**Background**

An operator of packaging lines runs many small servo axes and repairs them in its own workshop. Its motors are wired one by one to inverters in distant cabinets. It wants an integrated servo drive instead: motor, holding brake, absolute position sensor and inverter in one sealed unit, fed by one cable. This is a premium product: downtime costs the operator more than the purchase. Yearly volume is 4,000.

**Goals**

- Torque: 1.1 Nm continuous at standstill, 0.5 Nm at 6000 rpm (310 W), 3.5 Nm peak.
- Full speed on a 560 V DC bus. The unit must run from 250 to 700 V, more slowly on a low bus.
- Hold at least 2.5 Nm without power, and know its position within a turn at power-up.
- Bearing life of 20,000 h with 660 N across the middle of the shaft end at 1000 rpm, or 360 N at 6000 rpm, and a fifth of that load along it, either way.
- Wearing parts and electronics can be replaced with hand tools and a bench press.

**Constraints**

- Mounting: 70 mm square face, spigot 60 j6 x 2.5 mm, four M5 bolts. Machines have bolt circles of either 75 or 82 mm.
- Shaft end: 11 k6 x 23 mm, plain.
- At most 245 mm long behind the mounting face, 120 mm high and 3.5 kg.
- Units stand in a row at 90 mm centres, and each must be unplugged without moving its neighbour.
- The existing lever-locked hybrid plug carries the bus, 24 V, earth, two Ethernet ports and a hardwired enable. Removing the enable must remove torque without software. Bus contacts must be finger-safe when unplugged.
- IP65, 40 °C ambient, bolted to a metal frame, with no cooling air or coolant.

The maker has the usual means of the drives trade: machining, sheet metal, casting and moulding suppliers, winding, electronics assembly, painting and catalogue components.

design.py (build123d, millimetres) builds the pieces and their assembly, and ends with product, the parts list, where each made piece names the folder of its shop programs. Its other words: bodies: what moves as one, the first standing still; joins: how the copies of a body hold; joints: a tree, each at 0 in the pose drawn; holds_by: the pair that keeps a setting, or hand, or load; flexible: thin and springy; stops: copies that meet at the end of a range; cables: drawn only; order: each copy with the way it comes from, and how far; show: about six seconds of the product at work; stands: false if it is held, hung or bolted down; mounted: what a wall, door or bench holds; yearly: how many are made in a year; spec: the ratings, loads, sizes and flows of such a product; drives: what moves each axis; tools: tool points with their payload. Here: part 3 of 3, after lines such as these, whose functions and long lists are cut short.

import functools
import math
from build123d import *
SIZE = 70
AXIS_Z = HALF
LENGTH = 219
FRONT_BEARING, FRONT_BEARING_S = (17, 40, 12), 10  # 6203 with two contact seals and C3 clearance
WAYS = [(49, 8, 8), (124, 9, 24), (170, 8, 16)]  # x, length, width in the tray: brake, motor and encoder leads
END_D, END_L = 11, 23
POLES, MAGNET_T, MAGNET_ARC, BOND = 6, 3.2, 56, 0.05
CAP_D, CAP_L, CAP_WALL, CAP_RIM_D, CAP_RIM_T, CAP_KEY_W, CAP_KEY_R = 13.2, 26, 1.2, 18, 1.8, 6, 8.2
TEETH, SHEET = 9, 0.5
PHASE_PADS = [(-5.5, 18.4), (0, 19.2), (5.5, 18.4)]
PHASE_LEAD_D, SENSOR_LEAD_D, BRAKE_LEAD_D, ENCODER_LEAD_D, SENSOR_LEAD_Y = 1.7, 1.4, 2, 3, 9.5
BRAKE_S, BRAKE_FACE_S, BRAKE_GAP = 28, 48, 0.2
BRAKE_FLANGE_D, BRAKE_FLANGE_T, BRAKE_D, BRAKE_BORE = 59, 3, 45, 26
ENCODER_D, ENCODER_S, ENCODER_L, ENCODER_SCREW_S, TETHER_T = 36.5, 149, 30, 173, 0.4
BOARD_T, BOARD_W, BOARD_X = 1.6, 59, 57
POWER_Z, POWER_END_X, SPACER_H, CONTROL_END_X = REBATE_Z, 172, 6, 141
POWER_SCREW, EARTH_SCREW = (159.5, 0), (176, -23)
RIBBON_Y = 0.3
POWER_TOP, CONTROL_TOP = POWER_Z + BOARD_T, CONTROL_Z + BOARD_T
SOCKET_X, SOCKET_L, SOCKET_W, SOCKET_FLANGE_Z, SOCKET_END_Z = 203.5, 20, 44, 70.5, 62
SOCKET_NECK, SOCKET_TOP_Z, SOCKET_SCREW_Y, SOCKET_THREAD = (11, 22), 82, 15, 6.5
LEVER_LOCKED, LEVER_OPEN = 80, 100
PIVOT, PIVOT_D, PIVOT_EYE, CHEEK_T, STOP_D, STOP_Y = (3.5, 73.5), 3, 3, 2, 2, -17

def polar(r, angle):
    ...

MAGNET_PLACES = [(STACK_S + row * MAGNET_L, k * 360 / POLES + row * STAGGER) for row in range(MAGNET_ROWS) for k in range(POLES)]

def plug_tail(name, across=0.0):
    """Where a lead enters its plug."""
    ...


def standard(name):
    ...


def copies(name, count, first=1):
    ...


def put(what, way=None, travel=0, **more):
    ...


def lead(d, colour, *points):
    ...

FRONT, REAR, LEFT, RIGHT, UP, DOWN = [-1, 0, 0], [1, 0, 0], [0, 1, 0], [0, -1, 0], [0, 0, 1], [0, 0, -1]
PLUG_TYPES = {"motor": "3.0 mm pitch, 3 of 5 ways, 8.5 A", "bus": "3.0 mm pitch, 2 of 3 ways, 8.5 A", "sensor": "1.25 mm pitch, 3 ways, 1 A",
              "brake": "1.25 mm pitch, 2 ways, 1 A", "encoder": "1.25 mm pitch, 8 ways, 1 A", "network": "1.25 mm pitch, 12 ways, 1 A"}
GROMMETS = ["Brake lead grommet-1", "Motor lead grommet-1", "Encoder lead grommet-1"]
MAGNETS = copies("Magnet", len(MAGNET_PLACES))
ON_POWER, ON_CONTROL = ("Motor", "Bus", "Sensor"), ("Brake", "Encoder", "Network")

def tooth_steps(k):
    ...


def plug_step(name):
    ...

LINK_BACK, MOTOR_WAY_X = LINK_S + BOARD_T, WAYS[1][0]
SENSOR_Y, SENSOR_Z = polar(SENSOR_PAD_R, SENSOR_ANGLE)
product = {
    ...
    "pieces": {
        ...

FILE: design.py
        **{f"{name.title()} {part}": {"bought": f"keyed latching {part}, {kind}", "material": "PA6", "finish": "black plastic" if part == "header" else "#e8e2cf plastic"}
           for name, kind in PLUG_TYPES.items() for part in ("header", "plug")},
        "Spacer": {"bought": "hexagon spacer M3 x 6, male-female", "material": "brass C360", "finish": "nickel",
                   "threads": [{"male": True, "d": 3, "pitch": 0.5, "from": [0, 0, 0], "to": [0, 0, -6]}, {"male": False, "d": 3, "pitch": 0.5, "from": [0, 0, SPACER_H], "to": [0, 0, SPACER_H - 4.5]}]},
        "Brake lead grommet": {"bought": "slit rubber grommet for an 8 mm hole", "material": "rubber EPDM", "finish": "black rubber"},
        "Motor lead grommet": {"bought": "slit rubber grommet for a 9 x 24 mm slot, four leads", "material": "rubber EPDM", "finish": "black rubber"},
        "Encoder lead grommet": {"bought": "slit rubber grommet for an 8 x 16 mm slot", "material": "rubber EPDM", "finish": "black rubber"},
        "Earth lug": {"bought": "crimp ring terminal M4, 1.5 mm2", "material": "copper", "finish": "tin"},
        "Dowel": {"bought": "ISO2338 2.5x8"},
        "Earth stud": standard("ROD M4x18"),
        "Earth nut": standard("ISO4032 M4"),
        "Earth washer": standard("ISO7089 M4"),
        "Earth lock washer": {"bought": "serrated lock washer DIN 6798 A 4.3", "material": "spring steel", "finish": "zinc steel"},
        "Earth screw": standard("ISO7380 M4x6"),
        # The screws below come with a locking patch on the thread, which their names leave out
        "Flange screw": standard("ISO4762 M3x25"),
        "Brake screw": standard("ISO4762 M3x8"),
        "Encoder centre screw": standard("ISO4762 M3x40"),
        "Spring plate screw": standard("ISO7380 M3x6"),
        "Cover screw": standard("ISO7045 M4x45"),
        "Cover sealing washer": {"bought": "bonded seal M4, 4.9 x 8.6 x 1, steel washer with NBR lip", "material": "steel", "finish": "zinc steel"},
        "Tray screw": standard("ISO7380 M4x10"),
        "Socket screw": standard("ISO7380 M3x8"),
        "Module screw": standard("ISO7380 M3x8"),
        "Module washer": standard("ISO7089 M3"),
        "Power board screw": standard("ISO7380 M3x6"),
        "Control board screw": standard("ISO7380 M3x5"),
        "Front lid screw": standard("ISO7380 M4x20"),
        "Lid screw": standard("ISO7380 M4x12"),
        "Rear lid screw": standard("ISO7045 M4x12"),
        "Window screw": standard("ISO7045 M3x10"),
        "Window sealing washer": {"bought": "NYLON M3"},
    },
    "bodies": {
        "frame": [],
        "rotor": ["Shaft-1", "Shaft cap-1", "Front bearing inner-1", "Rear bearing inner-1", "Brake key-1", "Brake armature-1", "Shaft circlip-1", "Seal sleeve-1", "Rotor core-1", "Rotor wrap-1",
                  *copies("Brake shim", 2), *copies("Balancing ring", 2), *MAGNETS, "Encoder shaft-1", "Encoder centre screw-1"],
        "lever": ["Socket lever-1"],
    },
    "joins": [
        *[[piece, "Shaft-1", "press"] for piece in ("Front bearing inner-1", "Rear bearing inner-1", "Seal sleeve-1", "Rotor core-1", "Shaft cap-1", *copies("Balancing ring", 2))],
        *[[magnet, "Rotor core-1", "glue"] for magnet in MAGNETS],
        *[["Rotor wrap-1", magnet, "glue"] for magnet in MAGNETS],
        *[[ring, "Rotor core-1", "glue"] for ring in copies("Balancing ring", 2)],
        # The sheets of a tooth interlock, and the ring of teeth is shrunk into the housing; only the potting's bond is listed for them
        *[[piece, "Housing-1", "press"] for piece in ("Rear shield-1", *copies("Dowel", 6))],
        ["Shaft seal-1", "Flange-1", "press"], ["Bore circlip-1", "Flange-1", "snap"],
        *[[grommet_copy, "Tray-1", "snap"] for grommet_copy in GROMMETS],
        *[["Potting-1", piece, "glue"] for piece in ("Housing-1", "Link board-1", *copies("Coil", TEETH), *copies("Retaining ring", 2))],
        *[["Link board-1", piece, "solder"] for piece in ("Thermistor-1", *copies("Coil", TEETH))],
        *[["Power board-1", piece, "solder"] for piece in ("Power module-1", "Bus capacitor-1", "Bus fuse-1", *[f"{name} header-1" for name in ON_POWER])],
        *[["Control board-1", piece, "solder"] for piece in ("Processor-1", "Ethernet switch-1", *[f"{name} header-1" for name in ON_CONTROL])],
        *[[f"{name} plug-1", f"{name} header-1", "snap"] for name in ON_POWER + ON_CONTROL],
        ["Insulating sheet-1", "Tray-1", "glue"], ["Barrier sheet-1", "Control board-1", "glue"], ["Thermal pad-3", "Power board-1", "glue"],
    ],
    "joints": [
        {"name": "shaft", "type": "hinge", "on": "frame", "moves": "rotor", "at": [FRONT_BEARING_S + FRONT_BEARING[2] / 2, 0, AXIS_Z], "axis": REAR},
        {"name": "latch", "type": "hinge", "on": "frame", "moves": "lever", "at": [SOCKET_X, *PIVOT], "axis": REAR, "range": [0, LEVER_OPEN], "holds_by": ["Socket lever-1", "Hybrid socket-1"]},
    ],
    "stops": [{"joint": "latch", "at": angle, "between": ["Socket lever-1", other]} for angle, other in ((0, "Hybrid socket-1"), (LEVER_OPEN, "Tray-1"))],
    "drives": [{"joint": "shaft", "by": ["Coil-1", "Magnet-1"], "rated": 1.1, "peak": 3.5, "speed": 6000 * 6, "brake": True}],
    "tools": [{"on": "Shaft-1", "at": [-END_L / 2, 0, AXIS_Z], "payload_kg": 67}],  # the 660 N that the shaft end bears across at 1000 rpm
    # Rails: DC bus 250 to 700 V, 1.5 A (7 A peak), from the cabinet through the hybrid socket and the bus plug to the power board: an 8 A fuse, then 1.2 ohms that damp the cable,
    #   then 4 uF of film and 1.2 uF (under bias) of ceramic; 24 V of ripple at the peak current. The divider brings them under 60 V in 25 s.
    #   24 V, 0.7 A, from the socket through the network plug and a 1 A fuse to the control board, which makes 12 V (encoder 60 mA, power board 80 mA) and 3.3 V (0.4 A).
    #   15 V on the bus's minus (gates and current controller, 35 mA) from an isolating converter on the power board.
    # Motor, 5.7 A rms at most, short-circuit trip at 15 A: power module (on thermal paste), motor plug, three 0.75 mm2 leads, link board. Winding thermistor: sensor plug on the power board.
    # Brake, 24 V 0.42 A: two switches in series on the control board, one the enable's and one the processor's, brake plug. Encoder: receivers on the control board, encoder plug.
    # Stop: the enable contact of the socket cuts the gate drivers' supply by two channels, and the brake's current, without the processor; without 24 V the brake closes too.
    # Earth: socket to the lug on the tray, and the outer stud; lid, housing, flange and cover are screwed together on bare machined faces.
    # The ribbon joins pin n to pin n, with its contacts on opposite faces at its two ends. It carries the enabled 12 V and the serial link, which the power board isolates.
    "cables": [
        *[lead(PHASE_LEAD_D, colour, ((LINK_BACK, y, AXIS_Z + z), REAR), ((LINK_BACK + 3, y, AXIS_Z + z), REAR), ((MOTOR_WAY_X, y, AXIS_Z + z + 6.4), UP), ((MOTOR_WAY_X, y, 72), UP),
               ((MOTOR_WAY_X, y, 80), UP), (plug_tail("motor", -6 * k), REAR)) for k, (y, z), colour in zip((-1, 0, 1), PHASE_PADS, ("brown", "black", "grey"))],
        lead(SENSOR_LEAD_D, "blue", ((LINK_BACK, SENSOR_Y, AXIS_Z + SENSOR_Z), REAR), ((LINK_BACK + 3, SENSOR_Y, AXIS_Z + SENSOR_Z), REAR), ((MOTOR_WAY_X, SENSOR_Y - 4, AXIS_Z + SENSOR_Z + 8), [0, -0.5, 1]),
             ((MOTOR_WAY_X, SENSOR_LEAD_Y, AXIS_Z + 28), UP), ((MOTOR_WAY_X, SENSOR_LEAD_Y, 80), UP), (plug_tail("sensor"), REAR)),
        # with a loop to spare, so that it is led through the deck while the drive end still stands clear of the housing
        lead(BRAKE_LEAD_D, "red", ((BRAKE_FACE_S - 5, 0, AXIS_Z + BRAKE_D / 2), [0.6, 0, 1]), ((WAYS[0][0], 0, 69), UP), ((WAYS[0][0], 0, 78), UP), ((WAYS[0][0] - 1, 6.2, 84), LEFT),
             ((WAYS[0][0] - 2, 12, 89.5), UP), ((WAYS[0][0] - 1, 5.8, 95), RIGHT), ((WAYS[0][0] - 0.5, -3.5, 95), RIGHT), (plug_tail("brake"), REAR)),
        lead(ENCODER_LEAD_D, "orange", ((WAYS[2][0], 0, AXIS_Z + ENCODER_D / 2 + 1), UP), ((WAYS[2][0], 0, 84), UP), ((WAYS[2][0] - 11, 3, plug_tail("encoder")[2]), [-1, 0.5, 0]), (plug_tail("encoder"), FRONT)),
        lead(3.5, "grey", ((SOCKET_X + 2.5, 0, SOCKET_TOP_Z), UP), ((SOCKET_X + 2, -11, 93), [-0.15, -1, 0.15]), ((SOCKET_X - 9, -21.5, plug_tail("network")[2]), FRONT),
             ((178, -21.5, plug_tail("network")[2]), FRONT), (plug_tail("network"), FRONT)),
        *[lead(1.8, colour, ((x, 8, SOCKET_TOP_Z), UP), ((x, 14, plug_tail("bus")[2]), LEFT), ((SOCKET_X - 9, *plug_tail("bus", across)[1:]), FRONT), (plug_tail("bus", across), FRONT))
          for x, across, colour in ((SOCKET_X - 3, -3, "red"), (SOCKET_X + 1, 3, "black"))],
        lead(1.8, "green", ((SOCKET_X - 3, -8, SOCKET_TOP_Z), UP), ((SOCKET_X - 3, -14, 87.5), RIGHT), ((SOCKET_X - 11, EARTH_SCREW[1], POWER_Z + 1.7), FRONT), ((EARTH_SCREW[0] + 11, EARTH_SCREW[1], POWER_Z + 1.7), FRONT)),
        lead(0.3, "white", ((BOARD_X + 1, RIBBON_Y, POWER_TOP + 1), FRONT), ((BOARD_X - 3.5, RIBBON_Y, (POWER_TOP + CONTROL_TOP) / 2 + 1), UP), ((BOARD_X + 1, RIBBON_Y, CONTROL_TOP + 1), REAR)),
    ],
    "order": [
        *[tooth_steps(k) for k in range(TEETH)],
        {"group": "stator", "steps": [
            put("@tooth 1"), *[put(f"@tooth {k + 1}", REAR, 60) for k in range(1, TEETH)],
            put("Retaining ring-1", FRONT, 15), put("Retaining ring-2", REAR, 15), put("Thermistor-1", REAR, 10), put("Link board-1", REAR, 10)]},
        # The core is pressed onto the bare shaft, against its collar, before the magnets are bonded. Brake and flange go on from the front, and come off that way
        {"group": "rotor", "steps": [
            put("Shaft-1"), put("Balancing ring-1", REAR, 80), put("Rotor core-1", REAR, 80), put("Balancing ring-2", REAR, 45),
            *[put(magnet, [0, *polar(1, angle + MAGNET_ARC / 2)], 10) for magnet, (_, angle) in zip(MAGNETS, MAGNET_PLACES)], put("Rotor wrap-1", in_place="wound"),
            put(["Rear bearing outer-1", "Rear bearing inner-1"], REAR, 20)]},
        {"group": "flange", "steps": [
            put("Flange-1"), put("Shaft seal-1", REAR, 10), put(["Front bearing outer-1", "Front bearing inner-1"], FRONT, 30), put("Bore circlip-1", FRONT, 15), put("O-ring-1", REAR, 10)]},
        {"group": "drive end", "steps": [
            put("@rotor"), put("Brake shim-2", FRONT, 90), put("Brake key-1", UP, 10), put(["Brake body-1", "Brake armature-1"], FRONT, 90), put("Brake shim-1", FRONT, 75),
            put("Seal sleeve-1", FRONT, 75), put("@flange", FRONT, 60), put(copies("Brake screw", 4), REAR, 30), put("Shaft circlip-1", FRONT, 40)]},
        {"group": "shield", "steps": [put("Rear shield-1"), put("Wave spring-1", FRONT, 15)]},
        {"group": "socket and tray", "steps": [
            put(["Hybrid socket-1", "Socket lever-1"]), put("Socket O-ring-1", UP, 10), put("Tray-1", UP, 20), put(copies("Socket screw", 2), UP, 15)]},
        {"group": "power stage", "steps": [
            put("Power board-1"), put("Power module-1", DOWN, 10), put(["Bus capacitor-1", "Bus fuse-1", *[f"{name} header-1" for name in ON_POWER]], UP, 15), put("Thermal pad-3", DOWN, 10)]},
        {"group": "controller", "steps": [put("Control board-1"), put(["Processor-1", "Ethernet switch-1", *[f"{name} header-1" for name in ON_CONTROL]], UP, 10), put("Barrier sheet-1", DOWN, 10)]},
        {"group": "cover", "steps": [put("Rear cover-1"), put("O-ring-2", FRONT, 10)]},
        put("Housing-1"), put(copies("Dowel", 2, 4), UP, 15), put("@shield", FRONT, 130), put("@stator", FRONT, 100), put("Potting-1", in_place="poured"),
        # A mandrel, screwed into the shaft's taper through the open shield, leads the rotor clear of the teeth
        put("Dowel-1", FRONT, 10), put("@drive end", FRONT, 130), put(copies("Flange screw", 4), FRONT, 35),
        put(["Encoder body-1", "Encoder shaft-1"], REAR, 55), put("Encoder centre screw-1", REAR, 60), put(copies("Spring plate screw", 2), REAR, 50),
        put("Dowel-6", REAR, 10), put("@cover", REAR, 15), put(copies("Cover sealing washer", 4), REAR, 10), put(copies("Cover screw", 4), REAR, 60),
        put(copies("Dowel", 2, 2), UP, 10), put("Deck O-ring-1", UP, 10), put("@socket and tray", UP, 50), put(copies("Tray screw", 4), UP, 20), put(GROMMETS, UP, 15),
        put("Earth lug-1", UP, 10), put("Earth lock washer-1", UP, 10), put("Earth screw-1", UP, 15), put("Insulating sheet-1", UP, 15),
        put("@power stage", UP, 15), put(copies("Module washer", 2), UP, 10), put(copies("Module screw", 2), UP, 20), put("Power board screw-1", UP, 15), put(copies("Spacer", 4), UP, 15),
        *[plug_step(name) for name in ON_POWER],
        put("@controller", UP, 10), put(copies("Control board screw", 4), UP, 10), *[plug_step(name) for name in ON_CONTROL],
        put([*copies("Thermal pad", 2), "Switch pad-1"], UP, 10), put("Lid gasket-1", UP, 20), put("Lid-1", UP, 20), put(copies("Front lid screw", 2) + copies("Lid screw", 2) + copies("Rear lid screw", 2), UP, 30),
        put("Window gasket-1", UP, 10), put("Window-1", UP, 15), put("Window sealing washer-1", UP, 10), put("Window screw-1", UP, 15),
        put("Earth stud-1", UP, 20), put("Earth nut-1", UP, 15), put("Earth washer-1", UP, 15), put("Earth washer-2", UP, 15), put("Earth nut-2", UP, 15),
        put("Shaft cap-1", FRONT, 30),
    ],
    "show": [
        {"move": {"latch": LEVER_OPEN}, "seconds": 0.6}, {"move": {"latch": LEVER_LOCKED}, "seconds": 0.4}, {"light": True, "seconds": 0.3},
        {"move": {"shaft": 90}, "seconds": 0.5}, {"move": {"shaft": 180}, "seconds": 0.5}, {"move": {"shaft": 1260}, "seconds": 2, "steady": True}, {"move": {"shaft": 0}, "seconds": 1.6},
        {"move": {"latch": 0}, "seconds": 0.5},
    ],
    "stands": False,
    "mounted": ["Flange-1"],
    "spec": {
        "size": [LENGTH + CAP_L, SIZE, None], "grams": 3000, "volts": 700, "watts": 310, "ip": 65,
        "mates": [["Flange-1", "PCD 82"], ["Flange-1", "PCD 75"]],
        "loads": [{"on": "Shaft-1", "newtons": 660, "way": DOWN, "at": [-END_L / 2, 0, AXIS_Z]}, {"on": "Shaft-1", "newtons": 132, "way": REAR, "at": [-END_L, 0, AXIS_Z]},
                  {"joint": "shaft", "newton_metres": 3.5}],
    },
}
